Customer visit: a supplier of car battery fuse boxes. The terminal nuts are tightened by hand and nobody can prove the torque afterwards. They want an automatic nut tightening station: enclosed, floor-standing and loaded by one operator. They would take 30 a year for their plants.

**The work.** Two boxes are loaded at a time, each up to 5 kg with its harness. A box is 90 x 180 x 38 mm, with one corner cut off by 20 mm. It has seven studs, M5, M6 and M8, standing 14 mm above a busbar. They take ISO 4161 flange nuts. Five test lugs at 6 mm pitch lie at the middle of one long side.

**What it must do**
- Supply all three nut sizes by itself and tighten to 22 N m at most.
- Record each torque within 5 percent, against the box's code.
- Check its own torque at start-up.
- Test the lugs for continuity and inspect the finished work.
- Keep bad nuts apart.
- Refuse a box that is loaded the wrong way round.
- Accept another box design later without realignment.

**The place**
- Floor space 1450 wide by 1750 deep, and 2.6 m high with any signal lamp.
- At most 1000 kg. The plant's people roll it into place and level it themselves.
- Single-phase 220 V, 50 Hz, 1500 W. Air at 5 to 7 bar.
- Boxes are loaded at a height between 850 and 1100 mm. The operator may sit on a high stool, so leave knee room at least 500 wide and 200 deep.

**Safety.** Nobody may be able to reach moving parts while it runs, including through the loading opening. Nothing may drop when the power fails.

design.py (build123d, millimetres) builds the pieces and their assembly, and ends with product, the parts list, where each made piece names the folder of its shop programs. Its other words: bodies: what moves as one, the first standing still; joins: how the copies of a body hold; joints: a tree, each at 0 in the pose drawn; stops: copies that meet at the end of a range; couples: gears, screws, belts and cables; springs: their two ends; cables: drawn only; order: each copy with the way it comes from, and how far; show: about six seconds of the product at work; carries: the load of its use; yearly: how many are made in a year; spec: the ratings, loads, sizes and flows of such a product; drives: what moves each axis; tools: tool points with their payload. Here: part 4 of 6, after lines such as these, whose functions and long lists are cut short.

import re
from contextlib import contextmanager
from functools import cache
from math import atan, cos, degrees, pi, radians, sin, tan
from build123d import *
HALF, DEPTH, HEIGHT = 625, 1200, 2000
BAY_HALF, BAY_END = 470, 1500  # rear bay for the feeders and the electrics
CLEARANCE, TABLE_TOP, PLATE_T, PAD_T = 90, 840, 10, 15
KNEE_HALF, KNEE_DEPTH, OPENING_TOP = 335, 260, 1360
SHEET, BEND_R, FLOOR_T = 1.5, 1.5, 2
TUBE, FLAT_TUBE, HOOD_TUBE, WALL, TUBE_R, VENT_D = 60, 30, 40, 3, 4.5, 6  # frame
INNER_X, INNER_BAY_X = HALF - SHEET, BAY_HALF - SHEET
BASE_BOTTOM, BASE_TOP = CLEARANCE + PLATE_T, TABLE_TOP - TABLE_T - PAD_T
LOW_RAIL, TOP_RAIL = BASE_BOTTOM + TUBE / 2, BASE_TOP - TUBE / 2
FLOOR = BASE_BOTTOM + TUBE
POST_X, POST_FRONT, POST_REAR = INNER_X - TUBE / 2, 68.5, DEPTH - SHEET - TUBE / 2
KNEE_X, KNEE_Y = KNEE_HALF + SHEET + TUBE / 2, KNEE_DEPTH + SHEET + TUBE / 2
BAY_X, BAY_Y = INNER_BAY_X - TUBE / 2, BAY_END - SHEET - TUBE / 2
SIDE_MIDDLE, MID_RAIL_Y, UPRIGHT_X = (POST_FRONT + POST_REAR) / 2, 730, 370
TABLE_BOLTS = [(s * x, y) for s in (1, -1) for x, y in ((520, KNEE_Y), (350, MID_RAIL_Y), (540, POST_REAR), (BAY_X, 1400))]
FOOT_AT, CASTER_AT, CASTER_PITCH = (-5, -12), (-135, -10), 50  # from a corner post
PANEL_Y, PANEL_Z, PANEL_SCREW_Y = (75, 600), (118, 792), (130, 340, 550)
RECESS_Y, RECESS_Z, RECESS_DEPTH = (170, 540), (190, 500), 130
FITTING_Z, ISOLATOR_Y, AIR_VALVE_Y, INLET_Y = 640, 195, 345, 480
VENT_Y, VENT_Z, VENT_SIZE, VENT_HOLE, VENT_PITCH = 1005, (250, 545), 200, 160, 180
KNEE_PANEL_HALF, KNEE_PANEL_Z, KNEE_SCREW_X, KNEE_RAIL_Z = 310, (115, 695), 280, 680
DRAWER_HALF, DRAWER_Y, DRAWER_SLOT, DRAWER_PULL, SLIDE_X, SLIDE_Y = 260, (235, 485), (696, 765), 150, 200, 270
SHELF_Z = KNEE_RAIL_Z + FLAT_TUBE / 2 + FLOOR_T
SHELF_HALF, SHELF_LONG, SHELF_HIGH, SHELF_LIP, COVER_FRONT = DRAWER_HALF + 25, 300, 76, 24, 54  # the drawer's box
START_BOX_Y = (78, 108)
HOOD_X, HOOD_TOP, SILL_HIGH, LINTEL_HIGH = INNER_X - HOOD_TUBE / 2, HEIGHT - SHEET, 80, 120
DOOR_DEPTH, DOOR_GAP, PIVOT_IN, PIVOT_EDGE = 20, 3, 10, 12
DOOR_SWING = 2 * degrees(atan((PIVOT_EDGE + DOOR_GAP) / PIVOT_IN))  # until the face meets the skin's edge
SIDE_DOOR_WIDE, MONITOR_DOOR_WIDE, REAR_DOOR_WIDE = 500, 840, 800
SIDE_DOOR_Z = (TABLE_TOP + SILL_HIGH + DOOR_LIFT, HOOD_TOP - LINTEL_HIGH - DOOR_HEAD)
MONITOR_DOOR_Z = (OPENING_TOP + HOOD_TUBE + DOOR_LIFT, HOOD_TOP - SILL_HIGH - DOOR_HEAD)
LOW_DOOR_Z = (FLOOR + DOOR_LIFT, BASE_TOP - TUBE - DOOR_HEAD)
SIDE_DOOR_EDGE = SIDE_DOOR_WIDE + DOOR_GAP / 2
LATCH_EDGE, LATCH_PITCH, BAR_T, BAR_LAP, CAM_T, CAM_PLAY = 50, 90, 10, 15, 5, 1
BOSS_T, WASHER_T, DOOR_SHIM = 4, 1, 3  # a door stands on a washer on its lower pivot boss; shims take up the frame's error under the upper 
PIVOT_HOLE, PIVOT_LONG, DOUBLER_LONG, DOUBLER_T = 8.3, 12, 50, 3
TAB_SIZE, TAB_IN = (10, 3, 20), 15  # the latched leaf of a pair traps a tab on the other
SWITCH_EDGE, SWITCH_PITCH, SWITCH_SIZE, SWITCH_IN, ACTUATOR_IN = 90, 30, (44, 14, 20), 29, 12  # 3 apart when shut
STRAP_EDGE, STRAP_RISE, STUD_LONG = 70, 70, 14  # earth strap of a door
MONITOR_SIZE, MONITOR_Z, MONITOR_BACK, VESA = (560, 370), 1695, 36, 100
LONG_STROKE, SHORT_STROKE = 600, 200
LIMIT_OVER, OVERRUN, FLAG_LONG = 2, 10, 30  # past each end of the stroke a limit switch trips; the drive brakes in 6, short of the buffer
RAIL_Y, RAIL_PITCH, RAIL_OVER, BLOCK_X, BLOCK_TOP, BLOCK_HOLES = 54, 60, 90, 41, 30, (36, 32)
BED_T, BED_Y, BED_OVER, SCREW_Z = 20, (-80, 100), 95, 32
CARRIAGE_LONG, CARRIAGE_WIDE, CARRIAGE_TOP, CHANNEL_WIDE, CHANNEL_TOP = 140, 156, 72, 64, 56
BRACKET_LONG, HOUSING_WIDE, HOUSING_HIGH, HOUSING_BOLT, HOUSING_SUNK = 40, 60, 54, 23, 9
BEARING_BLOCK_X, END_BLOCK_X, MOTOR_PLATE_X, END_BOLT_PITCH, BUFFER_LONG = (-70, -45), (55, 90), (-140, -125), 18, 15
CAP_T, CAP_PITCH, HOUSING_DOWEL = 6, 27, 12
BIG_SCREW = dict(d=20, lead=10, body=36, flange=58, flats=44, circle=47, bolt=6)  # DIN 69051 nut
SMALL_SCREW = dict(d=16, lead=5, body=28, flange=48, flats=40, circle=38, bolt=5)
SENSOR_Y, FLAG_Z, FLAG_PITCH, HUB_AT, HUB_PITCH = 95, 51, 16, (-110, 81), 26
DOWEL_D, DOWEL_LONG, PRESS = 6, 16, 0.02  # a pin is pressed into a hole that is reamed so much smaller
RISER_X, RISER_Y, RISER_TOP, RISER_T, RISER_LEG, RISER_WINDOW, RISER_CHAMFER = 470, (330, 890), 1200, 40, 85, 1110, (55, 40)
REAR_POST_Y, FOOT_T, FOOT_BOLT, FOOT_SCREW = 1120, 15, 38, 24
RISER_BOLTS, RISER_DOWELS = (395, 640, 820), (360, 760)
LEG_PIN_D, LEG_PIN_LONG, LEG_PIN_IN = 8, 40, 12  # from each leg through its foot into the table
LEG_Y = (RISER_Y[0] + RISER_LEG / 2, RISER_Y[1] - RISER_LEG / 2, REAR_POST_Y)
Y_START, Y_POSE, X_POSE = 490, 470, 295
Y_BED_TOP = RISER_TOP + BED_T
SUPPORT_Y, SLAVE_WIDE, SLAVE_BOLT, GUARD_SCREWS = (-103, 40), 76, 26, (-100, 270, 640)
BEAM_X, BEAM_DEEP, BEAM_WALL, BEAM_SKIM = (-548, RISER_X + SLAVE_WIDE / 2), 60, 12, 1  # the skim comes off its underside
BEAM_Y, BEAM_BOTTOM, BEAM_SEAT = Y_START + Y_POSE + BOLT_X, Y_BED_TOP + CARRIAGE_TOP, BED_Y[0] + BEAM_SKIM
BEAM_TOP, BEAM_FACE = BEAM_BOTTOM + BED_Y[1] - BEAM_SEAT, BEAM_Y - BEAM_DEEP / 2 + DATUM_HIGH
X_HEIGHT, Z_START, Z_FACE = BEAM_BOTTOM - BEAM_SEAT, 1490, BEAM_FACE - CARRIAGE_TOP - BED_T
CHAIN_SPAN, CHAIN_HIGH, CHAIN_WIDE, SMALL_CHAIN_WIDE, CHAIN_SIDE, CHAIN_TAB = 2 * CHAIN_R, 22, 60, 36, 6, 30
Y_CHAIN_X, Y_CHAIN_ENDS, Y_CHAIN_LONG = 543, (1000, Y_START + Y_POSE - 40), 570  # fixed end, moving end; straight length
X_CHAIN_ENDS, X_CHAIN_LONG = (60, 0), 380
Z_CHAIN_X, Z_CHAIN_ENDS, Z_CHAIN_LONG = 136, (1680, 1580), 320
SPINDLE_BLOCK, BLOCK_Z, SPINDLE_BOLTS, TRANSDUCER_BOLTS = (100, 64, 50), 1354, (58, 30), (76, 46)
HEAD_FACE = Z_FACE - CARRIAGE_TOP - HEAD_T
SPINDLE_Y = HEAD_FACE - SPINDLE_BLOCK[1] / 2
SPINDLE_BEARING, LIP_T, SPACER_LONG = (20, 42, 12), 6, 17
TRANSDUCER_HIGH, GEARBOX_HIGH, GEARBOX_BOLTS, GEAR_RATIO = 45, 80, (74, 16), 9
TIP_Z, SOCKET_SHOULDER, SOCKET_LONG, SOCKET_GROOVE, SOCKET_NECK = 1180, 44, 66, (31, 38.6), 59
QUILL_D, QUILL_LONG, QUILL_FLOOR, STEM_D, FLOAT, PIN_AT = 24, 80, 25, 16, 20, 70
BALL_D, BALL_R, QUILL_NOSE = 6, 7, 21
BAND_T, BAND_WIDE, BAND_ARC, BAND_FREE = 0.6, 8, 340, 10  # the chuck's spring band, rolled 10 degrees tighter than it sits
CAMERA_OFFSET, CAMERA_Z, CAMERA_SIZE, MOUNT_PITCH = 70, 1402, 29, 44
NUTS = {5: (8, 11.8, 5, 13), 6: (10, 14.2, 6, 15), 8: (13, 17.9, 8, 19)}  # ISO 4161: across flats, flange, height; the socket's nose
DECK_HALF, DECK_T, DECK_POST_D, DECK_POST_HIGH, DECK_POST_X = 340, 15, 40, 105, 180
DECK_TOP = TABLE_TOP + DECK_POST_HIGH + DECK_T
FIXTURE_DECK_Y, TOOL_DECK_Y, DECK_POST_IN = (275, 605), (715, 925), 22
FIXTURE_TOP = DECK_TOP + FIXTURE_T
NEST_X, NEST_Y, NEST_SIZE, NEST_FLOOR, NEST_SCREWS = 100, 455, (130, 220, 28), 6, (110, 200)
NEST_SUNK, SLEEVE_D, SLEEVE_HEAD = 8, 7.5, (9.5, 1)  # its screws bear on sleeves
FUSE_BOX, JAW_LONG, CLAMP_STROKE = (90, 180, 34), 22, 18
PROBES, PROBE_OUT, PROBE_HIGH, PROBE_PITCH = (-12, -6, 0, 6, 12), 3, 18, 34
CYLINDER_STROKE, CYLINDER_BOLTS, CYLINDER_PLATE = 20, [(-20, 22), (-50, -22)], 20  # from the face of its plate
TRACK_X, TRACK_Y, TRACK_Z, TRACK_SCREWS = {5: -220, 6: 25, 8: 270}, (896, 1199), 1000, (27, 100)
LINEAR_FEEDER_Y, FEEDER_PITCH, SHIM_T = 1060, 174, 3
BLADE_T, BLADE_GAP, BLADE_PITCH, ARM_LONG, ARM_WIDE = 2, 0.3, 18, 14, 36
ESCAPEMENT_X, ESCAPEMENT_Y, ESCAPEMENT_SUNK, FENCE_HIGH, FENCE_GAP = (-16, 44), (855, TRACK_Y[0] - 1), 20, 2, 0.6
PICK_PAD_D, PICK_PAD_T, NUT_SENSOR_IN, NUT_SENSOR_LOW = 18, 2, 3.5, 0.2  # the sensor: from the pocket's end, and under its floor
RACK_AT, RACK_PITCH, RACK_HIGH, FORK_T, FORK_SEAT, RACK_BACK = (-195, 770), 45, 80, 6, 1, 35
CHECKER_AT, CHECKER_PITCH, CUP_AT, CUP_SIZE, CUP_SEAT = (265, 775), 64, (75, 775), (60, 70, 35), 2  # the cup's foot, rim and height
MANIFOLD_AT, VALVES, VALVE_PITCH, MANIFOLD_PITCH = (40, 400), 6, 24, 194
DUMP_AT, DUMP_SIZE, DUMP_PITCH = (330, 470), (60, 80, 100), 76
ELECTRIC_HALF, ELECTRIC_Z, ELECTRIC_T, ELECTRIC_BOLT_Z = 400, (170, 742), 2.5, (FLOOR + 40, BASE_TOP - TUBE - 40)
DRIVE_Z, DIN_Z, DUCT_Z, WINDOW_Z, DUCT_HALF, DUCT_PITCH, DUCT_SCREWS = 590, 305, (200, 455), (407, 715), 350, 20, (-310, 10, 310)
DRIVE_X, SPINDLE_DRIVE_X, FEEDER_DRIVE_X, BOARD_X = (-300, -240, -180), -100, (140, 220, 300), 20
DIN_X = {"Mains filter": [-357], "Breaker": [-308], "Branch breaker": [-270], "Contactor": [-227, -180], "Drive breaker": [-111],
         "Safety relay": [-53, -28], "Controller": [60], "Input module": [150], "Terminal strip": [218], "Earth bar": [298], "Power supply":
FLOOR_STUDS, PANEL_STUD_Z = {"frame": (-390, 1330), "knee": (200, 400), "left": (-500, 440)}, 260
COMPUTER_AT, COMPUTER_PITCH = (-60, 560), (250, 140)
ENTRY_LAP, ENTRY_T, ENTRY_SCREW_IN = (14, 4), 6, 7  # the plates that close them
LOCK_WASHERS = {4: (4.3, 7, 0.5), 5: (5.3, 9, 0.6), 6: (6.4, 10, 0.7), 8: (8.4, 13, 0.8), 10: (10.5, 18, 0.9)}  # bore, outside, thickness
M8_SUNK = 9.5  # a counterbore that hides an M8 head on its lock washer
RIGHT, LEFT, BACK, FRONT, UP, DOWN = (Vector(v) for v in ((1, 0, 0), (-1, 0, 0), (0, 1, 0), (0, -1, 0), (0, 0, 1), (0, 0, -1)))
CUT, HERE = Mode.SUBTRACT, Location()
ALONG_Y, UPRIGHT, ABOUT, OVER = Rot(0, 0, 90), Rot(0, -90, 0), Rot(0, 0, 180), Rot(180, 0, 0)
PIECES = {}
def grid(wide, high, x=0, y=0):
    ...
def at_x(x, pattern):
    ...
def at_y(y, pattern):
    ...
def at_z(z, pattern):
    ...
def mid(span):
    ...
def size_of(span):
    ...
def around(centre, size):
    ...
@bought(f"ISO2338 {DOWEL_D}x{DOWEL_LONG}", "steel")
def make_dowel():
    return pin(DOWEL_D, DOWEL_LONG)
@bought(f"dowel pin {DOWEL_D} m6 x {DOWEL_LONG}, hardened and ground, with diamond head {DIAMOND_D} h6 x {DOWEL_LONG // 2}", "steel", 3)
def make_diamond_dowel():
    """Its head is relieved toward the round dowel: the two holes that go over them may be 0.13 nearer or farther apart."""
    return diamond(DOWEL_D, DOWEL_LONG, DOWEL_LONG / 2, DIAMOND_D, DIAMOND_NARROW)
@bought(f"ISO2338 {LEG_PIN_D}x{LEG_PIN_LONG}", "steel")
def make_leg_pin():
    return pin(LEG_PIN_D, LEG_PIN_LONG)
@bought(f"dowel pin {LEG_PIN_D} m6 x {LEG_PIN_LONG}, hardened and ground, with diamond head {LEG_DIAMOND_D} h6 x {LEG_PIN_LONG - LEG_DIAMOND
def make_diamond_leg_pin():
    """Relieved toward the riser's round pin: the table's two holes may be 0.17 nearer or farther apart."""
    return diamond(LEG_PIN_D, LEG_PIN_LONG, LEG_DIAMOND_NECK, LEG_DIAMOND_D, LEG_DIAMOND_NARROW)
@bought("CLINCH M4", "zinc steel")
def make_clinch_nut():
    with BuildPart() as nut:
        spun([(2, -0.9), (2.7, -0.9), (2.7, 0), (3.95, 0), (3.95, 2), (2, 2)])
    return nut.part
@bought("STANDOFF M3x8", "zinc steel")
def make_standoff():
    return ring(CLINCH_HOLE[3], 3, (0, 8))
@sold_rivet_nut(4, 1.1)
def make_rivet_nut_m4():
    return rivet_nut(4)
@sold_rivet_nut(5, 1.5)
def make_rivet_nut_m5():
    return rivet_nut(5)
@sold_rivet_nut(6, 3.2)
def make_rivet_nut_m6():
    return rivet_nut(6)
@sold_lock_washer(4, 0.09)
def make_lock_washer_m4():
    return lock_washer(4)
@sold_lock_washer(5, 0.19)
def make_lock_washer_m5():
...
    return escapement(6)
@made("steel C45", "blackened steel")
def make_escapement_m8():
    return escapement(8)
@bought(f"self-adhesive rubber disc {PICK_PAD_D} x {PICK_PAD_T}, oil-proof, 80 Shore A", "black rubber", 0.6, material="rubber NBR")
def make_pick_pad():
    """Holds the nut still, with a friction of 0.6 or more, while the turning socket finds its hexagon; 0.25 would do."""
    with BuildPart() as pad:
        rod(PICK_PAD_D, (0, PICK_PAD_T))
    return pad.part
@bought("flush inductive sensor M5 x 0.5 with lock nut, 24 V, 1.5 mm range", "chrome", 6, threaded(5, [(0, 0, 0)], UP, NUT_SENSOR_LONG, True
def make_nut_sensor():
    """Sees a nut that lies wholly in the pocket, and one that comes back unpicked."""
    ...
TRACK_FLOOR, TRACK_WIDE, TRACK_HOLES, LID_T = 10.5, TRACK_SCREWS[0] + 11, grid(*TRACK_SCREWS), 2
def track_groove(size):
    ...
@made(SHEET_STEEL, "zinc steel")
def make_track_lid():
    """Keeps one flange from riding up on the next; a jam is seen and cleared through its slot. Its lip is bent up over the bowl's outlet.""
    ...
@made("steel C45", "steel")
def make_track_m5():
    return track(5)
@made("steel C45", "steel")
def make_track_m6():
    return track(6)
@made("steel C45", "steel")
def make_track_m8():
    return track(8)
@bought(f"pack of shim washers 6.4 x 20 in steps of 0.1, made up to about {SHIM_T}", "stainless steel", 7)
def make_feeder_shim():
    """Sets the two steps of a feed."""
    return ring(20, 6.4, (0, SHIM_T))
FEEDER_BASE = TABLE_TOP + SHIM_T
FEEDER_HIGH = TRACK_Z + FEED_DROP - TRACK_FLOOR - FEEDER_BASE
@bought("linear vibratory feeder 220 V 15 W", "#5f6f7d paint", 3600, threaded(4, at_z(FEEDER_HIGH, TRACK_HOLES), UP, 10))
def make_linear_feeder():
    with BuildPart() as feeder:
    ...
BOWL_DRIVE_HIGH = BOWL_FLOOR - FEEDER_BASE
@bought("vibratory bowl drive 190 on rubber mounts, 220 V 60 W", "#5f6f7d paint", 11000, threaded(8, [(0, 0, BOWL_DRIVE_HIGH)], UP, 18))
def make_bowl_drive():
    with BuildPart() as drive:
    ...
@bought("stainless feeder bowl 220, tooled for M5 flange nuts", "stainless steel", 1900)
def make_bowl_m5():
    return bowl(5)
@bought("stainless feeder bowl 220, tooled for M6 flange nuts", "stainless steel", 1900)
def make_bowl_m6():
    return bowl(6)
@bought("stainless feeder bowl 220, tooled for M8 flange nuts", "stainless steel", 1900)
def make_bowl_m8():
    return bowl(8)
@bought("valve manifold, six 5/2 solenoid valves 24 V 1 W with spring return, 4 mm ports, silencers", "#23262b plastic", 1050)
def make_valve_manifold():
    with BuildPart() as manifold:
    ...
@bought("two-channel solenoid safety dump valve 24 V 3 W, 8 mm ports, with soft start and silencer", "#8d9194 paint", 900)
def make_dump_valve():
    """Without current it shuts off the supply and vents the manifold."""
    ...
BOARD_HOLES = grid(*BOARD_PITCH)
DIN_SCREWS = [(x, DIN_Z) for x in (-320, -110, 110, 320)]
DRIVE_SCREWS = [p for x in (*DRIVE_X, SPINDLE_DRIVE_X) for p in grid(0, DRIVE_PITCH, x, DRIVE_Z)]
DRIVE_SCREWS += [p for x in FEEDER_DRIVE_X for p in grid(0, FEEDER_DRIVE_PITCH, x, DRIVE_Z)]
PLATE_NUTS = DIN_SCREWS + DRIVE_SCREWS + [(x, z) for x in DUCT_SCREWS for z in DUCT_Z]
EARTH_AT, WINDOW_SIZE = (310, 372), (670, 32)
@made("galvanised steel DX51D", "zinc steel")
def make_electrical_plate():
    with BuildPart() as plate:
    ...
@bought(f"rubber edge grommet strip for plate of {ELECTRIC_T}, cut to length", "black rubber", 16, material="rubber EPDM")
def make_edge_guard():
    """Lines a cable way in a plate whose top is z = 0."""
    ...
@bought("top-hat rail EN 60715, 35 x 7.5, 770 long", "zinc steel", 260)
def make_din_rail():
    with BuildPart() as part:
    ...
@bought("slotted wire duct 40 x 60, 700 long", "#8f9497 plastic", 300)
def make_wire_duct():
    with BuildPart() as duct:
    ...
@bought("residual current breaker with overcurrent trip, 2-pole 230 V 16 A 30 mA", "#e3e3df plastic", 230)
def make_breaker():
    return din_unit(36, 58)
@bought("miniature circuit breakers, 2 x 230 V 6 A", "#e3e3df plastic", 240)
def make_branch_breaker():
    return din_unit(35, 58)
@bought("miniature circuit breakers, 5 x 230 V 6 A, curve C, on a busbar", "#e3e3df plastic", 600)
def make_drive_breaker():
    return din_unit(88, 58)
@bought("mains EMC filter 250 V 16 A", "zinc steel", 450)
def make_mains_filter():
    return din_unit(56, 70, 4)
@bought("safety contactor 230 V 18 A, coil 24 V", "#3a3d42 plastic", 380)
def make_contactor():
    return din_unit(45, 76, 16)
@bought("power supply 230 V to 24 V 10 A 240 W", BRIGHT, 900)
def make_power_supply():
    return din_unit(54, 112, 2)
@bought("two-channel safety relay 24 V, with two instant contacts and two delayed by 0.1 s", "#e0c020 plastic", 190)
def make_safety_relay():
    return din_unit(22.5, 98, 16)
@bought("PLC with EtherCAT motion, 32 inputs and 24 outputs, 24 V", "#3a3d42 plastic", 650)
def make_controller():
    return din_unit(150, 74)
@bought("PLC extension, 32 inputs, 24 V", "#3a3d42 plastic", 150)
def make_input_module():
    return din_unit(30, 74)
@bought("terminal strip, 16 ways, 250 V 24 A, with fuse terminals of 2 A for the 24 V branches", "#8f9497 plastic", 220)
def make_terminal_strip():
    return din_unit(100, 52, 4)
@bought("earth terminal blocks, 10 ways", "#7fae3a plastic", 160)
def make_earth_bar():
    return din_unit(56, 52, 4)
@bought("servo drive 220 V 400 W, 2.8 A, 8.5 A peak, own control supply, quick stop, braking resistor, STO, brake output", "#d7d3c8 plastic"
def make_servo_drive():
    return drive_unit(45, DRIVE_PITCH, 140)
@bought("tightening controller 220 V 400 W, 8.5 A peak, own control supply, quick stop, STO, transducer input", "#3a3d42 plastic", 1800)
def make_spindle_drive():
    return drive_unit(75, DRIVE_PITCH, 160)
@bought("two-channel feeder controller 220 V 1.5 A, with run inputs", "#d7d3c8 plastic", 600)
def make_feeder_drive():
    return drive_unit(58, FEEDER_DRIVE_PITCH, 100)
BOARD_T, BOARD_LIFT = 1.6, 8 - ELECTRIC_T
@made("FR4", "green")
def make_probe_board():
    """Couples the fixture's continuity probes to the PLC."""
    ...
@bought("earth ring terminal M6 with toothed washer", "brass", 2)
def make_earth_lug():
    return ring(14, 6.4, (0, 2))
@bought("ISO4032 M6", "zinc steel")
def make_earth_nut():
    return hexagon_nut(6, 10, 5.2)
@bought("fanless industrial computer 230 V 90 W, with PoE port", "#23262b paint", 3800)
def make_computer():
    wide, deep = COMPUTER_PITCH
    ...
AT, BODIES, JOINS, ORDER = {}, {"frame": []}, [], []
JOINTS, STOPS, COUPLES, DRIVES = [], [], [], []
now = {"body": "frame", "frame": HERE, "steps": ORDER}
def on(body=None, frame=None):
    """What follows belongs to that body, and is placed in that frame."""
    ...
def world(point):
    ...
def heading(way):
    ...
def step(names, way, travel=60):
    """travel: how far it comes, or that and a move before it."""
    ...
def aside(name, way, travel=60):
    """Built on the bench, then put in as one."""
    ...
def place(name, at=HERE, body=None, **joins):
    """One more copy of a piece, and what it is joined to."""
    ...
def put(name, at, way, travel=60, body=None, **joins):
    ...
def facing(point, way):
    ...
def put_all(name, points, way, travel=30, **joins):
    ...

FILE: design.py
def screws(size, length, points, way, button=False, travel=None, washer=False):
    """washer: a lock washer under each head, where the metal that is clamped is thinner than the screw, and the feeders would shake it loose."""
    if washer:
        put_all(f"Lock washer M{size}", points, way, travel or length + 10)
        points = [Vector(p) + way * LOCK_WASHERS[size][2] for p in points]
    name = f"{'Button screw' if button else 'Screw'} M{size}x{length}"
    PIECES[name] = {"bought": f"{'ISO7380' if button else 'ISO4762'} M{size}x{length}", "finish": "blackened steel"}
    return put_all(name, points, way, travel or length + 10)


def dowels(points, way, into):
    """Pairs of a round and a diamond dowel. They are pressed in on the bench, before the piece is fitted."""
    feet = [Vector(p) - way * DOWEL_LONG / 2 for p in points]
    put_all("Dowel", feet[::2], way, 12, press=into)
    step([place("Diamond dowel", Plane(b, b - a, way).location, press=into) for a, b in zip(feet[::2], feet[1::2])], way, 12)


def rivet_nuts(size, points, way, into):
    put_all(f"Rivet nut M{size}", points, way, 20, crimp=into)


def earth_stud(point, way, onto):
    """Welded on before coating. Gives the stud's tip."""
    put("Earth stud", facing(point, way), way, 20, weld=onto)
    return tuple(world(Vector(point) + way * STUD_LONG))


def joint(name, kind, moves, at, axis, parent=None, **more):
    JOINTS.append({"name": name, "type": kind, "on": parent or now["body"], "moves": moves, "at": world(at), "axis": heading(axis), **more})


def stops(name, *ends):
    STOPS.extend({"joint": name, "at": at, "between": pair} for at, *pair in ends)


def sideways(s):
    """Lays a tube along y, with its outer face to the right (1) or the left (-1)."""
    return ALONG_Y if s > 0 else ALONG_Y * OVER


def panel_frame(origin, normal):
    """z stands on the panel, and y points up."""
    return Plane(origin, x_dir=UP.cross(normal), z_dir=normal).location


SIDES = (1, -1)


# ---- Doors
def monitor_and_buttons(door_copy):
    with on(frame=now["frame"] * Pos(MONITOR_AT[0], 0, MONITOR_AT[1])):
        put("Monitor strap", HERE, BACK, weld=door_copy)
        step([place("Monitor"), place("Screen")], FRONT)
        screws(4, 10, at_y(MONITOR_BACK + SHEET, grid(VESA, VESA)), BACK)
    for name, (x, z) in zip(("Mode switch", "Reset button", "Push button", "Push button", "Stop button"), BUTTONS):
        put("Legend plate", panel_frame((x, 0, z), FRONT), FRONT)
        put(name, panel_frame((x, -1, z), FRONT), FRONT)
    put_all("Button nut", at_y(SHEET, BUTTONS), BACK, 50)


class Door:
    """middle: of its outer face, in plan; along: from its hinge to its free edge."""

    def __init__(self, piece, middle, along, inward, wide, z, latched=True, guarded=True):
        self.piece, self.along, self.inward, self.wide, self.z, self.latched, self.guarded = piece, along, inward, wide, z, latched, guarded
        self.edge = Vector(*middle) - along * wide / 2
        self.frame = Plane(self.at(PIVOT_EDGE, 0, mid(z)), along, along.cross(inward)).location
        self.sill, self.lintel = opening(z)

    def at(self, far, deep, z):
        return self.edge + self.along * far + self.inward * deep + UP * z

    def switch(self, deep, z):
        return Plane(self.at(self.wide - SWITCH_EDGE, deep, z), self.along, UP).location


LEAF = SIDE_DOOR_EDGE - SIDE_DOOR_WIDE / 2
DOORS = {"electrics door": Door("Electrics door", (0, BAY_END), LEFT, FRONT, REAR_DOOR_WIDE, LOW_DOOR_Z, guarded=False),
         "feeder door": Door("Feeder door", (0, BAY_END), LEFT, FRONT, REAR_DOOR_WIDE, SIDE_DOOR_Z),
         "monitor door": Door("Monitor door", (0, 0), RIGHT, BACK, MONITOR_DOOR_WIDE, MONITOR_DOOR_Z)}
for s, side in ((1, "right"), (-1, "left")):
    for end, way, piece in (("front", BACK, "Side door"), ("rear", FRONT, "Latch door")):
        DOORS[f"{side} {end} door"] = Door(piece, (s * HALF, DEPTH / 2 - way.Y * LEAF), way, LEFT * s, SIDE_DOOR_WIDE, SIDE_DOOR_Z, end == "rear")


def door_mounts(name, sill_copy, lintel_copy):
    """What the frame gets for a door before it is coated."""
    d = DOORS[name]
    for z, way, onto in ((d.sill, UP, sill_copy), (d.lintel, DOWN, lintel_copy)):
        put("Pivot boss", facing(d.at(PIVOT_EDGE, PIVOT_IN, z), way), way, 20, weld=onto)
    d.frame_stud = earth_stud(d.at(STRAP_EDGE, SWITCH_IN, d.sill), UP, sill_copy)
    if d.guarded:
        with on(frame=d.switch(SWITCH_IN, d.sill)):
            rivet_nuts(4, at_z(0, SWITCH_SCREWS), UP, sill_copy)


def hang_door(name, skin, bar, fittings=None, after=None):
    d = DOORS[name]
    latch = d.frame * Plane((d.wide - PIVOT_EDGE - LATCH_EDGE, 0, 0), RIGHT, FRONT).location
    if d.guarded:
        with on(frame=d.switch(SWITCH_IN, d.sill)):
            put("Door switch", HERE, UP, 30)
            screws(4, 30, at_z(SWITCH_SIZE[2], SWITCH_SCREWS), UP)
    put("Door washer", Pos(d.at(PIVOT_EDGE, PIVOT_IN, d.sill + BOSS_T)), UP, 20)
    with on(name, d.frame), aside(name, FRONT, 80):
        leaf = put(d.piece, HERE, FRONT)
        for z in around(0, size_of(d.z) - 2 * SHEET - DOUBLER_T):
            put("Hinge doubler", Pos(0, 0, z), BACK, 25, weld=leaf)
        if not d.latched:
            put("Door tab", Pos(d.wide - PIVOT_EDGE, TAB_IN, 0), RIGHT, weld=leaf)
        with on(frame=HERE):
            d.stud = earth_stud(d.at(STRAP_EDGE, SHEET, d.sill + STRAP_RISE), d.inward, leaf)
        if fittings:
            fittings(leaf)
        if d.guarded:
            with on(frame=d.switch(ACTUATOR_IN, d.z[0] + SHEET)):
                put("Door magnet", HERE, UP, 20)
                screws(4, 8, at_z(-SHEET, SWITCH_SCREWS), DOWN, button=True)
        if d.latched:
            with on(frame=latch):
                upright = HERE if heading(BACK)[2] > 0 else ABOUT
                step([place("Latch housing", upright), place("Latch handle", upright, f"{name} latch")], UP)
                screws(4, 6, at_z(-SHEET, grid(0, LATCH_PITCH)), DOWN)
    put("Door shim", Pos(d.at(PIVOT_EDGE, PIVOT_IN, d.z[1])), d.inward, 120)
    for z, way in ((d.sill + BOSS_T, UP), (d.lintel - BOSS_T, DOWN)):
        put("Door pivot", facing(d.at(PIVOT_EDGE, PIVOT_IN, z), way), way, (25, d.inward * 90))
    if d.latched:
        with on(f"{name} latch", latch):
            put("Latch cam", Pos(0, 0, -CAM_Z - CAM_T), DOWN, 70)
            put_all("Cam washer", [(0, 0, -CAM_Z - CAM_T)], DOWN, 70)
            screws(5, 12, [(0, 0, -CAM_Z - CAM_T - 1.2)], DOWN, travel=70, washer=True)
            joint(f"{name} latch", "hinge", f"{name} latch", (0, 0, 0), UP, name)
    joint(name, "hinge", name, d.at(PIVOT_EDGE, PIVOT_IN, mid(d.z)), d.inward.cross(d.along), range=[0, DOOR_SWING], after=after or {f"{name} latch": 90})
    stops(name, (0, leaf, bar), (DOOR_SWING, leaf, skin))


# ---- Base: MIG welded in a jig; its pads are then faced and tapped in one set-up, and it is powder coated
def base_ring(z, way):
    rails = {}
    for s in SIDES:
        rails["side", s] = put("Side rail", Pos(s * POST_X, SIDE_MIDDLE, z) * sideways(s), way, weld=[POSTS["front", s], POSTS["rear", s]])
    sides = [rails["side", s] for s in SIDES]
    rails["rear"] = put("Cross rail", Pos(0, POST_REAR, z), way, weld=[POSTS["rear", s] for s in SIDES])
    rails["mid"] = put("Cross rail", Pos(0, MID_RAIL_Y, z), way, weld=sides)
    low = z == LOW_RAIL
    rails["knee"] = put(*(("Cross rail", Pos(0, KNEE_Y, z)) if low else ("Drawer rail", Pos(0, KNEE_Y, BASE_TOP - FLAT_TUBE / 2))), way, weld=sides)
    for s in SIDES:
        rails["leg side", s] = put("Leg side rail", Pos(s * KNEE_X, mid(LEG_SIDE_Y), z) * sideways(-s), way, weld=rails["knee"])
        rails["leg", s] = put("Leg rail", Pos(s * (mid((KNEE_X + 2, POST_X)) - TUBE / 2), SHEET + TUBE / 2, z), way, weld=[rails["leg side", s], POSTS["front", s]])
        rails["bay", s] = put("Bay rail", Pos(s * BAY_X, mid((POST_REAR, BAY_Y)), z) * sideways(s), way, weld=[rails["rear"], *([] if low else [POSTS["bay", s]])])
    for s in SIDES * low:
        POSTS["bay", s] = put("Base post", Pos(s * BAY_X, BAY_Y, mid((BASE_BOTTOM, BASE_TOP))) * ABOUT * UPRIGHT, BACK, weld=rails["bay", s])
    rails["bay"] = put("Bay cross rail", Pos(0, BAY_Y, z) * ABOUT, BACK, weld=[POSTS["bay", s] for s in SIDES])
    return rails


POSTS, FEET = {}, []
for end, y in (("front", POST_FRONT), ("rear", POST_REAR)):
    for s in SIDES:
        FEET.append(Pos(s * POST_X, y, BASE_BOTTOM - PLATE_T / 2) * Rot(0, 180 * (s < 0), 0))
        plate = put("Foot plate", FEET[-1], UP)
        put("Weld nut", Pos(s * (POST_X + FOOT_AT[0]), y + FOOT_AT[1], BASE_BOTTOM), UP, weld=plate)
        POSTS[end, s] = put("Base post", Pos(s * POST_X, y, mid((BASE_BOTTOM, BASE_TOP))) * Rot(0, 0, 180 * (end == "rear")) * UPRIGHT, UP, weld=plate)
low = base_ring(LOW_RAIL, UP)
knee_posts = [put("Knee post", Pos(s * KNEE_X, KNEE_Y, mid((FLOOR, BASE_TOP - FLAT_TUBE))) * UPRIGHT, UP, weld=low["knee"]) for s in SIDES]
uprights = [put("Upright", Pos(s * UPRIGHT_X, POST_REAR, mid((FLOOR, BASE_TOP - TUBE))) * ABOUT * UPRIGHT, UP, weld=low["rear"]) for s in SIDES]
with aside("floor", UP, 700):
    floor = put("Floor", Pos(0, 0, FLOOR), UP, weld=[low["side", 1], low["side", -1], low["knee"], low["bay"]])
    put_all("Clinch nut", at_z(FLOOR, FLOOR_NUTS), DOWN, press=floor)
STUDS_ON_FLOOR = {name: earth_stud((x, y, FLOOR + FLOOR_T), UP, floor) for name, (x, y) in FLOOR_STUDS.items()}
knee_rail = put("Knee rail", Pos(0, KNEE_Y, KNEE_RAIL_Z), FRONT, weld=knee_posts)
SHELF = Pos(0, SLIDE_Y, SHELF_Z - FLOOR_T)
with on(frame=SHELF), aside("drawer shelf", UP):
    shelf = put("Drawer shelf", HERE, UP, weld=knee_rail)
    put_all("Clinch nut", at_z(0, [(s * SLIDE_X, y) for s in SIDES for y in SLIDE_EARS]) + at_z(SHELF_HIGH, COVER_SCREWS), DOWN, press=shelf)
top = base_ring(TOP_RAIL, UP)
JOINS += [[post, top["knee"], "weld"] for post in knee_posts] + [[post, top["rear"], "weld"] for post in uprights]
for (x, y), under in zip(TABLE_BOLTS, [r for s in SIDES for r in (top["knee"], top["mid"], top["rear"], top["bay", s])]):
    put("Table pad", Pos(x, y, BASE_TOP), UP, weld=under)
put("Low stop bar", Pos(BAR_LAP - 10 - REAR_DOOR_WIDE / 2, BAY_END - DOOR_DEPTH - BAR_T / 2, mid(opening(LOW_DOOR_Z))), BACK, weld=[low["bay"], top["bay"]])
door_mounts("electrics door", low["bay"], top["bay"])
for rail_copy, z in ((low["knee"], LOW_RAIL), (knee_rail, KNEE_RAIL_Z)):
    rivet_nuts(5, at_y(KNEE_DEPTH + SHEET, grid(2 * KNEE_SCREW_X, 0, 0, z)), FRONT, rail_copy)
for s, upright in zip(SIDES, uprights):
    rivet_nuts(6, [(s * UPRIGHT_X, POST_REAR + TUBE / 2, z) for z in ELECTRIC_BOLT_Z], BACK, upright)
    for rails, z in ((low, LOW_RAIL), (top, TOP_RAIL)):
        rivet_nuts(5, [(s * INNER_X, y, z) for y in PANEL_SCREW_Y], RIGHT * s, rails["side", s])
rivet_nuts(4, [(-KNEE_HALF - SHEET, y, TOP_RAIL) for y in START_BOX_Y], RIGHT, top["leg side", -1])
put("Knee skin", Pos(0, KNEE_DEPTH, 0), FRONT, 280, weld=[low["knee"], knee_rail, top["knee"]])
for s, side in ((1, "Right"), (-1, "Left")):
    put(f"{side} leg cover", HERE, FRONT, 300, weld=[low["leg", s], top["leg", s], POSTS["front", s]])
    put(f"{side} base skin", HERE, RIGHT * s, 200, weld=[low["side", s], top["side", s], POSTS["rear", s]])
put("Base bay skin", HERE, BACK, 320, weld=[POSTS["bay", s] for s in SIDES])

for at in FEET:
    x, y, _ = (at * Pos(*CASTER_AT, 0)).position
    with on(frame=Pos(x, y, CLEARANCE) * ABOUT):
        step([place("Caster fork"), place("Caster wheel")], DOWN)
        screws(8, 12, at_z(-4, CASTER_HOLES), DOWN, washer=True)
    x, y, _ = (at * Pos(*FOOT_AT, 0)).position
    with on(frame=Pos(x, y, 0)), aside(f"foot {len(AT['Caster fork'])}", DOWN):
        step([place("Levelling foot"), place("Foot pad")], UP)
        put("Foot nut", Pos(0, 0, CLEARANCE - 14.8), UP, 70)

# ---- Electrical plate, wired on the bench
ELECTRIC = panel_frame((0, POST_REAR + TUBE / 2 + ELECTRIC_T, 0), BACK)
with on(frame=ELECTRIC):
    with aside("electrical plate", UP, (20, UP * 700)):
        plate = put("Electrical plate", HERE, UP)
        put_all("Clinch nut", at_z(-ELECTRIC_T, PLATE_NUTS), DOWN, press=plate)
        step([place("Standoff", Pos(BOARD_X + x, DRIVE_Z + y, -ELECTRIC_T), press=plate) for x, y in BOARD_HOLES], DOWN)
        step([place("Edge guard", Pos(0, z)) for z in WINDOW_Z], UP)
        din_rail = put("Din rail", Pos(0, DIN_Z), UP)
        screws(4, 6, at_z(1, DIN_SCREWS), UP, button=True, washer=True)
        for name, places in DIN_X.items():
            for x in places:
                put(name, Pos(x, DIN_Z), UP, snap=din_rail)
        for z in DUCT_Z:
            put("Wire duct", Pos(0, z), UP)
            screws(4, 8, [(x, z, 2) for x in DUCT_SCREWS], UP, button=True)
        step([*(place("Servo drive", Pos(x, DRIVE_Z)) for x in DRIVE_X), place("Spindle drive", Pos(SPINDLE_DRIVE_X, DRIVE_Z)),
              *(place("Feeder drive", Pos(x, DRIVE_Z)) for x in FEEDER_DRIVE_X)], UP)
        screws(4, 10, at_z(4, DRIVE_SCREWS), UP)
        put("Earth lug", Pos(EARTH_AT), UP)
        screws(6, 12, at_z(2, [EARTH_AT]), UP, washer=True)
        put_all("Earth nut", at_z(-ELECTRIC_T, [EARTH_AT]), DOWN)
        with on(frame=ELECTRIC * Pos(BOARD_X, DRIVE_Z)):
            put("Probe board", Pos(0, 0, BOARD_LIFT), UP)
            screws(3, 8, at_z(BOARD_LIFT + BOARD_T, BOARD_HOLES), UP)
    screws(6, 16, at_z(0, grid(2 * UPRIGHT_X, size_of(ELECTRIC_BOLT_Z), 0, mid(ELECTRIC_BOLT_Z))), UP, washer=True)
hang_door("electrics door", "Base bay skin-1", "Low stop bar-1")

# ---- Computer, dump valve, drawer, vents and panels
with on(frame=Pos(*COMPUTER_AT, FLOOR + FLOOR_T)):
    put("Computer", HERE, UP)
    screws(4, 8, at_z(3, grid(*COMPUTER_PITCH)), UP, washer=True)
with on(frame=Pos(*DUMP_AT, FLOOR + FLOOR_T)):
    put("Dump valve", HERE, UP)
    screws(4, 8, at_z(3, grid(DUMP_PITCH, 0)), UP, travel=120, washer=True)
for s in SIDES:
    with on(frame=Pos(s * SLIDE_X, SLIDE_Y, SHELF_Z)):
        step([place("Slide rail"), place("Slide runner", body="drawer")], UP, 30)
        screws(4, 8, [(0, y, 2) for y in SLIDE_EARS], UP, button=True, washer=True)
with on("drawer", Pos(0, 0, SHELF_Z + SLIDE_HIGH)):
    tray = put("Keyboard tray", HERE, FRONT, 270)
    screws(4, 8, [(s * SLIDE_X, SLIDE_Y + y, SHEET) for s in SIDES for y in SLIDE_SCREWS], UP, button=True, travel=32, washer=True)
    put("Keyboard", Pos(0, DRAWER_Y[0] + 76, SHEET), UP, 20, rests=tray)
with on(frame=SHELF):
    put("Drawer cover", HERE, UP, 90)
    screws(4, 6, at_z(SHELF_HIGH + FLOOR_T + SHEET, COVER_SCREWS), UP, button=True, washer=True)
joint("drawer", "slide", "drawer", (0, SLIDE_Y, SHELF_Z), FRONT, range=[0, DRAWER_PULL])
stops("drawer", (0, "Slide runner-1", "Slide rail-1"), (DRAWER_PULL, "Slide runner-1", "Slide rail-1"))
for name, z in zip(("Filter fan", "Exhaust filter"), VENT_Z):
    with on(frame=panel_frame((HALF, VENT_Y, z), RIGHT)):
        put(name, HERE, UP, 80)
        screws(4, 8, at_z(-SHEET, grid(VENT_PITCH, 0)), DOWN, travel=90)
with aside("knee panel", FRONT):
    KNEE_STUD = earth_stud((FLOOR_STUDS["knee"][0], KNEE_DEPTH, PANEL_STUD_Z), BACK, put("Knee panel", Pos(0, KNEE_DEPTH, 0), FRONT))
screws(5, 16, at_y(KNEE_DEPTH - SHEET, KNEE_SCREWS), FRONT, button=True, washer=True)
with aside("left panel", LEFT):
    LEFT_STUD = earth_stud((-HALF, FLOOR_STUDS["left"][1], PANEL_STUD_Z), RIGHT, put("Left panel", Pos(-HALF, 0, 0), LEFT))
screws(5, 16, at_x(-HALF - SHEET, PANEL_SCREWS), LEFT, button=True, washer=True)
RECESS = Pos(HALF - RECESS_DEPTH, mid(RECESS_Y), mid(RECESS_Z)) * Rot(0, 0, -90)
with aside("service panel", RIGHT, 160):
    panel = put("Service panel", Pos(HALF, 0, 0), RIGHT)
    put("Service recess", RECESS, LEFT, weld=panel)
    SERVICE_STUD = earth_stud((HALF, mid((AIR_VALVE_Y, INLET_Y)), FITTING_Z - 80), LEFT, panel)
    with on(frame=RECESS):
        put_all("Grommet", at_y(0, [HOSE_HOLE]), FRONT)
    for name, (y, _, pitch) in FITTINGS.items():
        with on(frame=panel_frame((HALF + SHEET, y, FITTING_Z), RIGHT)):
            put(name, HERE, UP, 70)
            screws(4, 8, at_z(-SHEET, grid(0, pitch)), DOWN)
    with on(frame=RECESS * Pos(REGULATOR_AT[0], SHEET, REGULATOR_AT[1])):
        put("Air regulator", HERE, BACK, 140)
        screws(4, 8, at_y(-SHEET, grid(REGULATOR_PITCH, 0)), FRONT, washer=True)
screws(5, 16, at_x(HALF + SHEET, PANEL_SCREWS), RIGHT, button=True, washer=True)


def close_slot(name, slot, travel=30):
    put(f"{name} cable entry", Pos(0, 0, TABLE_TOP), UP, travel)
    screws(5, 16, at_z(TABLE_TOP + ENTRY_T, entry_screws(slot)), UP, travel=travel)


put("Table", Pos(0, 0, TABLE_TOP), UP)
put_all("Table washer", at_z(TABLE_TOP, TABLE_BOLTS), UP)
screws(10, 35, at_z(TABLE_TOP + 2, TABLE_BOLTS), UP)
for name, slot in (("Gantry", GANTRY_SLOT), ("Middle", MIDDLE_SLOT), ("Bay", BAY_SLOT)):
    close_slot(name, slot)
put("Earth lug", Pos(*TABLE_EARTH, TABLE_TOP), UP)
screws(6, 12, [(*TABLE_EARTH, TABLE_TOP + 2)], UP, washer=True)


# ---- Fixture, tooling and nut feed
def socket_with_magnets(size, at, way, travel, **joins):
    with on(frame=now["frame"] * at), aside(f"socket M{size}", way, travel):
        copy = put(f"Socket M{size}", HERE, UP, **joins)
        for side in (BACK, FRONT):
            put_all("Nut magnet", [UP * MAGNET_Z + side * (NUTS[size][0] / 2 + 0.2)], side, 10, glue=copy)
    return copy


def air_cylinder(name, stroke, tool, tool_screw, tool_head):
    barrel, slide = place("Cylinder body"), place("Cylinder slide", body=name)
    with aside(name, UP):
        step([barrel, slide], UP)
        with on(name):
            pusher = put(tool, HERE, RIGHT)
            screws(4, tool_screw, at_x(tool_head, PLATE_SCREWS), RIGHT)
    screws(4, 30, at_z(2 * CYLINDER_AXIS - 5, CYLINDER_BOLTS), UP)
    joint(name, "slide", name, (0, 0, CYLINDER_AXIS), RIGHT, range=[0, stroke])
    stops(name, (0, slide, barrel))
    DRIVES.append({"joint": name, "by": [barrel, slide], "rated": 55, "peak": 78, "speed": 200})  # N, at 5 and 7 bar
    return barrel, slide, pusher


def blade_cylinder(name, blade):
    barrel, slide, _ = air_cylinder(name, CYLINDER_STROKE, "Shuttle arm", 16, ARM_LONG - 5)
    stops(name, (CYLINDER_STROKE, slide, barrel))
    with on(name):
        put(blade, Pos(0, 0, BLADE_Z), UP)
        screws(4, 10, at_z(BLADE_Z + BLADE_T, BLADE_SCREWS), UP, washer=True)


put("Valve manifold", Pos(*MANIFOLD_AT, TABLE_TOP), UP)
screws(5, 20, at_z(TABLE_TOP + 10, grid(MANIFOLD_PITCH, 0, *MANIFOLD_AT)), UP)
for name, span in (("Fixture deck", FIXTURE_DECK_Y), ("Tool deck", TOOL_DECK_Y)):
    put_all("Deck post", at_z(TABLE_TOP, deck_posts(span)), UP)
    put(name, Pos(0, 0, DECK_TOP), UP)
    screws(8, 20, at_z(DECK_TOP - M8_SUNK, deck_posts(span)), UP, washer=True)
step([place(name, Pos(*at, DECK_TOP)) for name, at in zip(("Fixture pin", "Diamond pin"), FIXTURE_PINS)], UP, 30)
put_all("Pin nut", at_z(DECK_TOP - DECK_T, FIXTURE_PINS), DOWN, 15)
put("Fixture plate", Pos(0, 0, DECK_TOP), UP)
put_all("Fixture knob", at_z(FIXTURE_TOP, FIXTURE_SCREWS[::2]), UP, 35)
screws(8, 25, at_z(FIXTURE_TOP, FIXTURE_SCREWS[1::2]), UP)
for s, side in ((1, "right"), (-1, "left")):
    turn = HERE if s > 0 else ABOUT
    with on(frame=Pos(s * NEST_X, NEST_Y, FIXTURE_TOP) * turn):
        with aside(f"{side} nest", UP):
            nest = put("Nest", HERE, UP)
            put_all("Nest sleeve", at_z(SLEEVE_LONG, grid(*NEST_SCREWS)), UP, press=nest)
        screws(5, 30, at_z(SLEEVE_LONG + SLEEVE_HEAD[1], grid(*NEST_SCREWS)), UP)
    with on(frame=Pos(s * CLAMP_X, NEST_Y, FIXTURE_TOP) * turn * ABOUT):
        *_, jaw = air_cylinder(f"{side} clamp", CLAMP_STROKE, "Clamp jaw", 20, JAW_LONG - 9)
        with on(f"{side} clamp", now["frame"] * Pos(0, 0, NEST_SIZE[2])):
            put("Probe block", HERE, UP)
            screws(4, 20, at_z(PROBE_HIGH - 7, PROBE_SCREWS), UP)
    with on(frame=Pos(s * NEST_X, NEST_Y, FIXTURE_TOP + NEST_FLOOR) * turn):
        box = place("Fuse box", rests=nest)
        step([box, place("Busbar", Pos(0, 0, FUSE_BOX[2]))], UP)
    stops(f"{side} clamp", (CLAMP_STROKE, jaw, box))
for size, x in TRACK_X.items():
    with on(frame=Pos(x, 0, DECK_TOP)):
        with aside(f"escapement M{size}", UP):
            escape = put(f"Escapement M{size}", HERE, UP)
            put("Pick pad", Pos(*PICK_PAD_AT, ESCAPEMENT_HIGH - PICK_PAD_T), UP, 10, glue=escape)
            put_all("Nut sensor", [(0, nut_sensor_at(size)[1], 0)], DOWN, 50)
        screws(5, 30, at_z(ESCAPEMENT_HIGH - ESCAPEMENT_SUNK, ESCAPEMENT_SCREWS), UP, travel=60)
    with on(frame=Pos(*separator_at(size), DECK_TOP)):
        blade_cylinder(f"separator M{size}", f"Shuttle M{size}")
    with on(frame=Pos(x, LINEAR_FEEDER_Y, FEEDER_BASE)):
        put_all("Feeder shim", at_z(-SHIM_T, grid(0, FEEDER_PITCH)), UP)
        put("Linear feeder", HERE, UP)
        screws(6, 25, at_z(10, grid(0, FEEDER_PITCH)), UP)
        put(f"Track M{size}", Pos(0, 0, FEEDER_HIGH), UP)
        lid = FEEDER_HIGH + TRACK_FLOOR + track_groove(size)[1]
        put("Track lid", Pos(0, 0, lid), UP)
        screws(4, 25, at_z(lid + LID_T, TRACK_HOLES), UP)
    with on(frame=Pos(*bowl_at(size), FEEDER_BASE)):
        put_all("Feeder shim", at_z(-SHIM_T, BOWL_SCREWS), UP)
        put("Bowl drive", HERE, UP)
        screws(6, 25, at_z(8, BOWL_SCREWS), UP)
        put(f"Bowl M{size}", Pos(0, 0, BOWL_DRIVE_HIGH), UP)
        screws(8, 25, [(0, 0, BOWL_DRIVE_HIGH + 10)], UP)
with on(frame=Pos(*RACK_AT, DECK_TOP)):
    with aside("rack", UP):
        put("Rack block", HERE, UP)
        put_all("Rack sensor", [(x, RACK_BACK + 12, RACK_SENSOR_Z) for x in RACK_POCKETS], BACK, 45)
    fork = put("Rack fork", Pos(0, 0, RACK_HIGH), UP)
    screws(8, 100, at_z(RACK_HIGH + FORK_T, RACK_BOLTS), UP)
    for size, x in zip((5, 6), RACK_POCKETS):
        socket_with_magnets(size, Pos(x, 0, RACK_TIP), UP, (FORK_SEAT + 0.3, FRONT * 40), rests=fork)
with on(frame=Pos(*CHECKER_AT, DECK_TOP)):
    put("Torque checker", HERE, UP)
    screws(6, 20, at_z(10, CHECKER_HOLES), UP)
with on(frame=Pos(0, 0, DECK_TOP) * MOVING_JAW):
    blade_cylinder("stripper", "Stripper jaw")
with on(frame=Pos(0, 0, DECK_TOP) * FIXED_JAW):
    put("Stripper post", HERE, UP)
    put("Stripper jaw", Pos(0, 0, BLADE_Z), UP)
    screws(4, 50, at_z(BLADE_Z + BLADE_T, BLADE_SCREWS), UP)
put("Reject cup", Pos(*CUP_AT, DECK_TOP - CUP_SEAT), UP, (CUP_SEAT + 1, FRONT * 80), rests="Tool deck-1")

# ---- Risers
RISERS = {}
for s in SIDES:
    with on(frame=Pos(s * RISER_X, 0, TABLE_TOP)):
        for name, y, legs in (("Riser", 0, LEG_Y[:2]), ("Riser post", REAR_POST_Y, LEG_Y[2:])):
            with aside(f"{name.lower()} {1 + (s < 0)}", UP):
                RISERS[name, s] = put(name, Pos(0, y, FOOT_T), UP)
                if name == "Riser":
                    dowels([(0, at, RISER_TOP - TABLE_TOP) for at in RISER_DOWELS], UP, RISERS[name, s])
                for k, leg in enumerate(legs):
                    put("Diamond leg pin" if k else "Leg pin", Plane((0, leg, FOOT_T + LEG_PIN_IN), BACK, DOWN).location, DOWN, 20, press=RISERS[name, s])
                    put("Riser foot", Pos(0, leg, 0), DOWN)
                    screws(8, 20, at_z(M8_SUNK, grid(0, 2 * FOOT_SCREW, 0, leg)), DOWN, washer=True)
screws(10, 30, at_z(TABLE_TOP + FOOT_T, FOOT_BOLTS), UP)


# ---- Linear axes
def guideway(rail_name, stroke, y, pose, carried):
    put(rail_name, Pos(0, y), UP)
    screws(5, 20, [(x, y, 9) for x in rail_holes(stroke)], UP)
    for x in (pose - BLOCK_X, pose + BLOCK_X):
        put("Guide block", Pos(x, y), RIGHT, stroke + RAIL_OVER + 45 - x, carried)


def doweled_bed(name, stroke):
    dowels(at_z(0, bed_dowels(stroke)), UP, put(name, HERE, UP))

def linear_axis(name, stroke, pose, carried, small=False, beam=False):
    """Rails, screw, motor and carriage on a bed. The carriage stands at pose; beam: it carries the beam."""
    screw, turning, prefix = SMALL_SCREW if small else BIG_SCREW, f"{name} screw", lambda n: f"Z {n.lower()}" if small else n
    along = lambda x, way=RIGHT: facing((x, 0, SCREW_Z), way)
    for y in (-RAIL_Y, RAIL_Y):
        guideway("Short rail" if small else "Long rail", stroke, y, pose, carried)
    with aside(turning, UP):
        shaft, nut = place(prefix("Ball screw"), body=turning), place(prefix("Ball nut"), Pos(pose, 0), carried)
        step([shaft, nut], UP)
        with on(carried):
            put(prefix("Nut bracket"), Pos(pose, 0), LEFT, pose + 120)
            screws(screw["bolt"], 20, at_x(pose + BRACKET_LONG / 2 + 10, nut_screws(screw)), RIGHT)
        near = put(prefix("Buffer"), along(BEARING_BLOCK_X[1]), LEFT, 80)
        fixed = put("Bearing block", HERE, LEFT, 80, glue=near)
        step([place("Thrust inner ring", along(THRUST_X), turning), place("Thrust outer ring", along(THRUST_X))], LEFT)
        put("Lock nut", along(THRUST_X, LEFT), LEFT, body=turning)
        put("Bearing cap", Plane((THRUST_X, 0, SCREW_Z), BACK, LEFT).location, LEFT)
        screws(4, 14, at_x(THRUST_X - CAP_T, CAP_SCREWS), LEFT)
        coupling = put("Coupling", along(MOTOR_PLATE_X[1] + 2), LEFT, body=turning, clamp=shaft)
        far = put(prefix("Buffer"), along(stroke + END_BLOCK_X[0], LEFT), RIGHT)
        put("End block", Pos(stroke, 0), RIGHT, glue=far)
        at = along(stroke + END_BLOCK_X[1] - 1, LEFT)
        step([place("End inner ring", at, turning, press=shaft), place("End outer ring", at)], RIGHT)  # it floats
        put("Bearing cap", Plane((stroke + END_BLOCK_X[1], 0, SCREW_Z), BACK, RIGHT).location, RIGHT)
        screws(4, 14, at_x(stroke + END_BLOCK_X[1] + CAP_T, CAP_SCREWS), RIGHT)
    put("Motor plate", HERE, UP)
    screws(6, 55, at_z(HOUSING_HIGH - HOUSING_SUNK, housing_bolts(stroke)), UP)
    screws(6, 65, at_z(2 * SCREW_Z - HOUSING_SUNK, MOTOR_BOLTS), UP)
    at, kind = Plane((MOTOR_PLATE_X[0], 0, SCREW_Z), BACK, RIGHT).location, "Brake servo" if small else "Servo"
    motor = [place(f"{kind} stator", at), place(f"{kind} rotor", at, turning, clamp=coupling)]
    step(motor, LEFT, 40)
    screws(5, 20, [(MOTOR_PLATE_X[0] - 7, y, SCREW_Z + z) for y, z in MOTOR_SCREWS], LEFT)
    with on(carried, now["frame"] * Pos(pose, 0)):
        with aside(f"{name} carriage", UP):
            dowels(at_z(CARRIAGE_TOP, BEAM_DOWELS if beam else CARRIAGE_DOWELS), UP, put("Carriage", HERE, UP))
        screws(5, 30, at_z(CARRIAGE_TOP - 17, block_screws(RAIL_Y) + block_screws(-RAIL_Y)), UP)
        screws(5, 20, at_z(CARRIAGE_TOP - 5.5, BRACKET_SCREWS), UP)
        put("Sensor flag", HERE, BACK)
        screws(4, 10, at_y(CARRIAGE_WIDE / 2 + SHEET, FLAG_SCREWS), BACK, washer=True)
    step([*(place("Axis sensor", Pos(p)) for p in sensor_places(stroke)), place("Sensor hub", Pos(HUB_AT))], BACK)
    screws(3, 14, at_z(8, sensor_places(stroke)), UP)
    screws(3, 16, at_z(HUB_HIGH - 16, HUB_SCREWS), UP)
    first, last = -pose - OVERRUN, stroke - pose + OVERRUN
    joint(name, "slide", carried, (pose, 0, SCREW_Z), RIGHT, range=[first, last])
    joint(turning, "hinge", turning, (0, 0, SCREW_Z), RIGHT)
    stops(name, (first, nut, near), (last, nut, far))
    COUPLES.append({"follows": turning, "drive": name, "ratio": -360 / screw["lead"], "between": [shaft, nut], "unit": True})
    thrust = round((0.64 if small else 1.27) * 2000 * pi / screw["lead"] * 0.9, -1)  # N, at 90 percent; 3000 rpm
    DRIVES.append({"joint": name, "by": motor, "rated": thrust, "peak": 3 * thrust, "speed": 50 * screw["lead"], "brake": small})


Y_AXIS, SUPPORT = (Plane((s * RISER_X, Y_START, Y_BED_TOP), BACK, UP).location for s in (-1, 1))
X_AXIS = Plane((-X_POSE, BEAM_FACE, X_HEIGHT), RIGHT, FRONT).location
Z_AXIS = Plane((0, Z_FACE, Z_START), DOWN, FRONT).location

with on(frame=Y_AXIS):
    with aside("Y bed", UP):
        doweled_bed("Y bed", LONG_STROKE)
    screws(8, 25, at_z(-9, Y_BED_BOLTS), UP)
    linear_axis("Y", LONG_STROKE, Y_POSE, "gantry", beam=True)
    put("Y guard", HERE, FRONT)
    screws(4, 8, [(x, BED_Y[0] - SHEET, -BED_T / 2) for x in GUARD_SCREWS], FRONT, button=True, washer=True)
with on(frame=SUPPORT):
    put("Support bed", HERE, UP)
    screws(8, 25, at_z(-9, Y_BED_BOLTS), UP)
    guideway("Long rail", LONG_STROKE, 0, Y_POSE, "gantry")
    with on("gantry", SUPPORT * Pos(Y_POSE, 0)):
        put("Support carriage", HERE, UP)
        screws(5, 30, at_z(CARRIAGE_TOP - 17, block_screws(0)), UP)
        put("Y chain arm", Pos(Y_ARM_X, 0), FRONT)
        screws(4, 10, [(Y_ARM_X + x, -SLAVE_WIDE / 2 - ARM_T, z) for x, z in Y_ARM_SCREWS], FRONT)
with on("gantry"):
    with aside("beam", UP), on(frame=X_AXIS):
        doweled_bed("Beam", LONG_STROKE)
    screws(8, 25, [(x, BEAM_Y, BEAM_BOTTOM + BEAM_WALL - BEAM_SKIM) for x in BEAM_BOLTS], UP)
    with on(frame=X_AXIS):
        linear_axis("X", LONG_STROKE, X_POSE, "saddle")
with on("saddle", Z_AXIS):
    with aside("Z bed", UP):
        doweled_bed("Z bed", SHORT_STROKE)
    screws(8, 25, [(Z_MOUNT + y, x, -9) for x, y in CARRIAGE_BOLTS], UP)
    linear_axis("Z", SHORT_STROKE, 0, "head", small=True)
    put("X chain arm", Z_AXIS.inverse() * Pos(X_ARM_SCREWS[0][1], 0), DOWN)
    put("Z chain arm", Pos(0, 0, -BED_T), DOWN)
    screws(5, 12, at_z(-BED_T - ARM_T, X_ARM_SCREWS + Z_ARM_SCREWS), DOWN, washer=True)


# ---- Head and spindle
with on("head", Pos(0, HEAD_FACE, 0)):
    with aside("head plate", FRONT):
        dowels(at_y(0, grid(2 * HEAD_DOWEL, 0, 0, BLOCK_Z + SPINDLE_BLOCK[2] / 2)), FRONT, put("Head plate", HERE, FRONT))
    screws(8, 20, at_y(M8_SUNK, HEAD_BOLTS), FRONT, washer=True)
TRANSDUCER_Z = BLOCK_Z + SPINDLE_BLOCK[2]
GEARBOX_Z = TRANSDUCER_Z + TRANSDUCER_HIGH
MOTOR_Z = GEARBOX_Z + GEARBOX_HIGH
with on("head", Pos(0, SPINDLE_Y, 0)):
    level = lambda z: Pos(0, 0, z)
    with aside("spindle", FRONT):
        put("Spindle block", level(BLOCK_Z), UP)
        shaft = put("Spindle shaft", level(SHAFT_Z), DOWN, 150, "spindle")
        for z in (BEARING_Z, BEARING_Z + SPINDLE_BEARING[2] + SPACER_LONG):
            step([place("Spindle inner ring", level(z), "spindle", press=shaft), place("Spindle outer ring", level(z))], UP)
            if z == BEARING_Z:
                step([place("Inner spacer", level(z + SPINDLE_BEARING[2]), "spindle"), place("Outer spacer", level(z + SPINDLE_BEARING[2]))], UP)
        put("Spindle nut", level(TRANSDUCER_Z - 3), UP, body="spindle")
        put("Transducer", level(TRANSDUCER_Z), UP)
        screws(5, 16, at_z(TRANSDUCER_Z + 8, grid(*TRANSDUCER_BOLTS)), UP)
        carrier, sun = place("Planet carrier", level(GEARBOX_Z), "spindle"), place("Sun gear", level(GEARBOX_Z), "spindle rotor")
        step([place("Gearbox case", level(GEARBOX_Z)), carrier, sun], UP, 80)
        screws(5, 16, at_z(GEARBOX_Z + 8, grid(*GEARBOX_BOLTS)), UP)
        at = level(MOTOR_Z) * ALONG_Y * OVER
        motor = [place("Servo stator", at), place("Servo rotor", at, "spindle rotor", clamp=sun)]
        step(motor, UP)
        screws(5, 16, at_z(MOTOR_Z + 7, MOTOR_SCREWS), UP)
        spring = put("Float spring", level(QUILL_Z + QUILL_LONG), DOWN, 90, "spindle")
        quill = put("Quill", level(QUILL_Z), DOWN, body="quill")
        drive_pin = put("Drive pin", facing((-QUILL_D / 2, 0, QUILL_Z + PIN_AT), RIGHT), RIGHT, 30, "spindle", press=shaft)
        with on("quill"):
            socket_with_magnets(8, level(TIP_Z), DOWN, 40)
            for way in (RIGHT, LEFT):
                put("Chuck ball", Pos(UP * (QUILL_Z + BALL_Z) + way * BALL_R), way, 12)
            band = place("Chuck band", level(QUILL_Z + BALL_Z) * Rot(0, 0, 270 - BAND_ARC / 2))
            now["steps"].append({"put": [band], "in_place": "opened"})
    screws(6, 70, [(x, 6.5 - SPINDLE_BLOCK[1] / 2, BLOCK_Z + z) for x, z in SPINDLE_SCREWS], FRONT)
    joint("spindle", "hinge", "spindle", (0, 0, BLOCK_Z), DOWN)
    joint("spindle rotor", "hinge", "spindle rotor", (0, 0, MOTOR_Z), DOWN)
    joint("float", "slide", "quill", (0, 0, QUILL_Z + PIN_AT), UP, "spindle", range=[0, FLOAT])
    stops("float", (0, quill, drive_pin), (FLOAT, quill, drive_pin))
    COUPLES.append({"follows": "spindle rotor", "drive": "spindle", "ratio": GEAR_RATIO, "between": [sun, carrier], "unit": True})
    DRIVES.append({"joint": "spindle", "by": motor, "rated": 10.8, "peak": 32, "speed": 540 * 6, "brake": False})  # 22 N m is a short peak
    SPRINGS = [{"copy": spring, "from": ["quill", world((0, 0, QUILL_Z + QUILL_LONG))], "to": ["spindle", world((0, 0, COLLAR_Z))]}]
    with on(frame=Pos(0, SPINDLE_Y - SPINDLE_BLOCK[1] / 2, BLOCK_Z)):
        with aside("camera", FRONT):
            at = Pos(0, -MOUNT_T - CAMERA_SIZE / 2, CAMERA_Z - BLOCK_Z)
            step([place("Camera", at), place("Ring light", at)], FRONT)
            put("Camera mount", HERE, BACK)
            screws(3, 20, at_y(-7.5, CAMERA_SCREWS), BACK)
        screws(4, 25, at_y(6.5 - MOUNT_T, MOUNT_SCREWS), FRONT)

# ---- Drag chains: each is fast to two links, and rolls between them
Y_CHAIN = Plane((Y_CHAIN_X, Y_CHAIN_ENDS[0], Y_BED_TOP), BACK, UP).location
X_CHAIN = Pos(X_CHAIN_ENDS[0], BEAM_Y, BEAM_TOP)
Z_CHAIN = Plane((Z_CHAIN_X, Z_FACE + BED_T, Z_CHAIN_ENDS[0]), UP, FRONT).location
CHAINS = {"Y": (Y_CHAIN, Y_CHAIN_ENDS, Y_CHAIN_LONG, CHAIN_SPAN, CHAIN_WIDE, ("frame", "gantry")),
          "X": (X_CHAIN, X_CHAIN_ENDS, X_CHAIN_LONG, CHAIN_SPAN, CHAIN_WIDE, ("gantry", "saddle")),
          "Z": (Z_CHAIN, Z_CHAIN_ENDS, Z_CHAIN_LONG, CHAIN_SPAN, SMALL_CHAIN_WIDE, ("saddle", "head"))}
ON_ARMS = [("gantry", "Y"), ("saddle", "X"), ("saddle", "Z")]
for axis, (at, ends, _, span, wide, links) in CHAINS.items():
    for link, end in zip(links, (HERE, Pos(ends[1] - ends[0], 0, span))):
        with on(link, at * end):
            on_block = link == "head"
            if on_block:
                put("Z chain block", HERE, UP, 30)
            put("Chain end" if wide == CHAIN_WIDE else "Z chain end", HERE, UP, 30)
            screws(4, 65 if on_block else 6 if (link, axis) in ON_ARMS else 8, at_z(2, chain_screws(wide, CHAIN_TAB / 2)), UP, button=not on_block)


# ---- Hood: welded, coated and fitted with its doors aside, then lowered on four eye bolts over the gantry, which it clears by 8 or more
LINTEL_Z, ROOF_RAIL_Z, POST_Z = HOOD_TOP - LINTEL_HIGH / 2, HOOD_TOP - HOOD_TUBE / 2, mid((TABLE_TOP, HOOD_TOP))
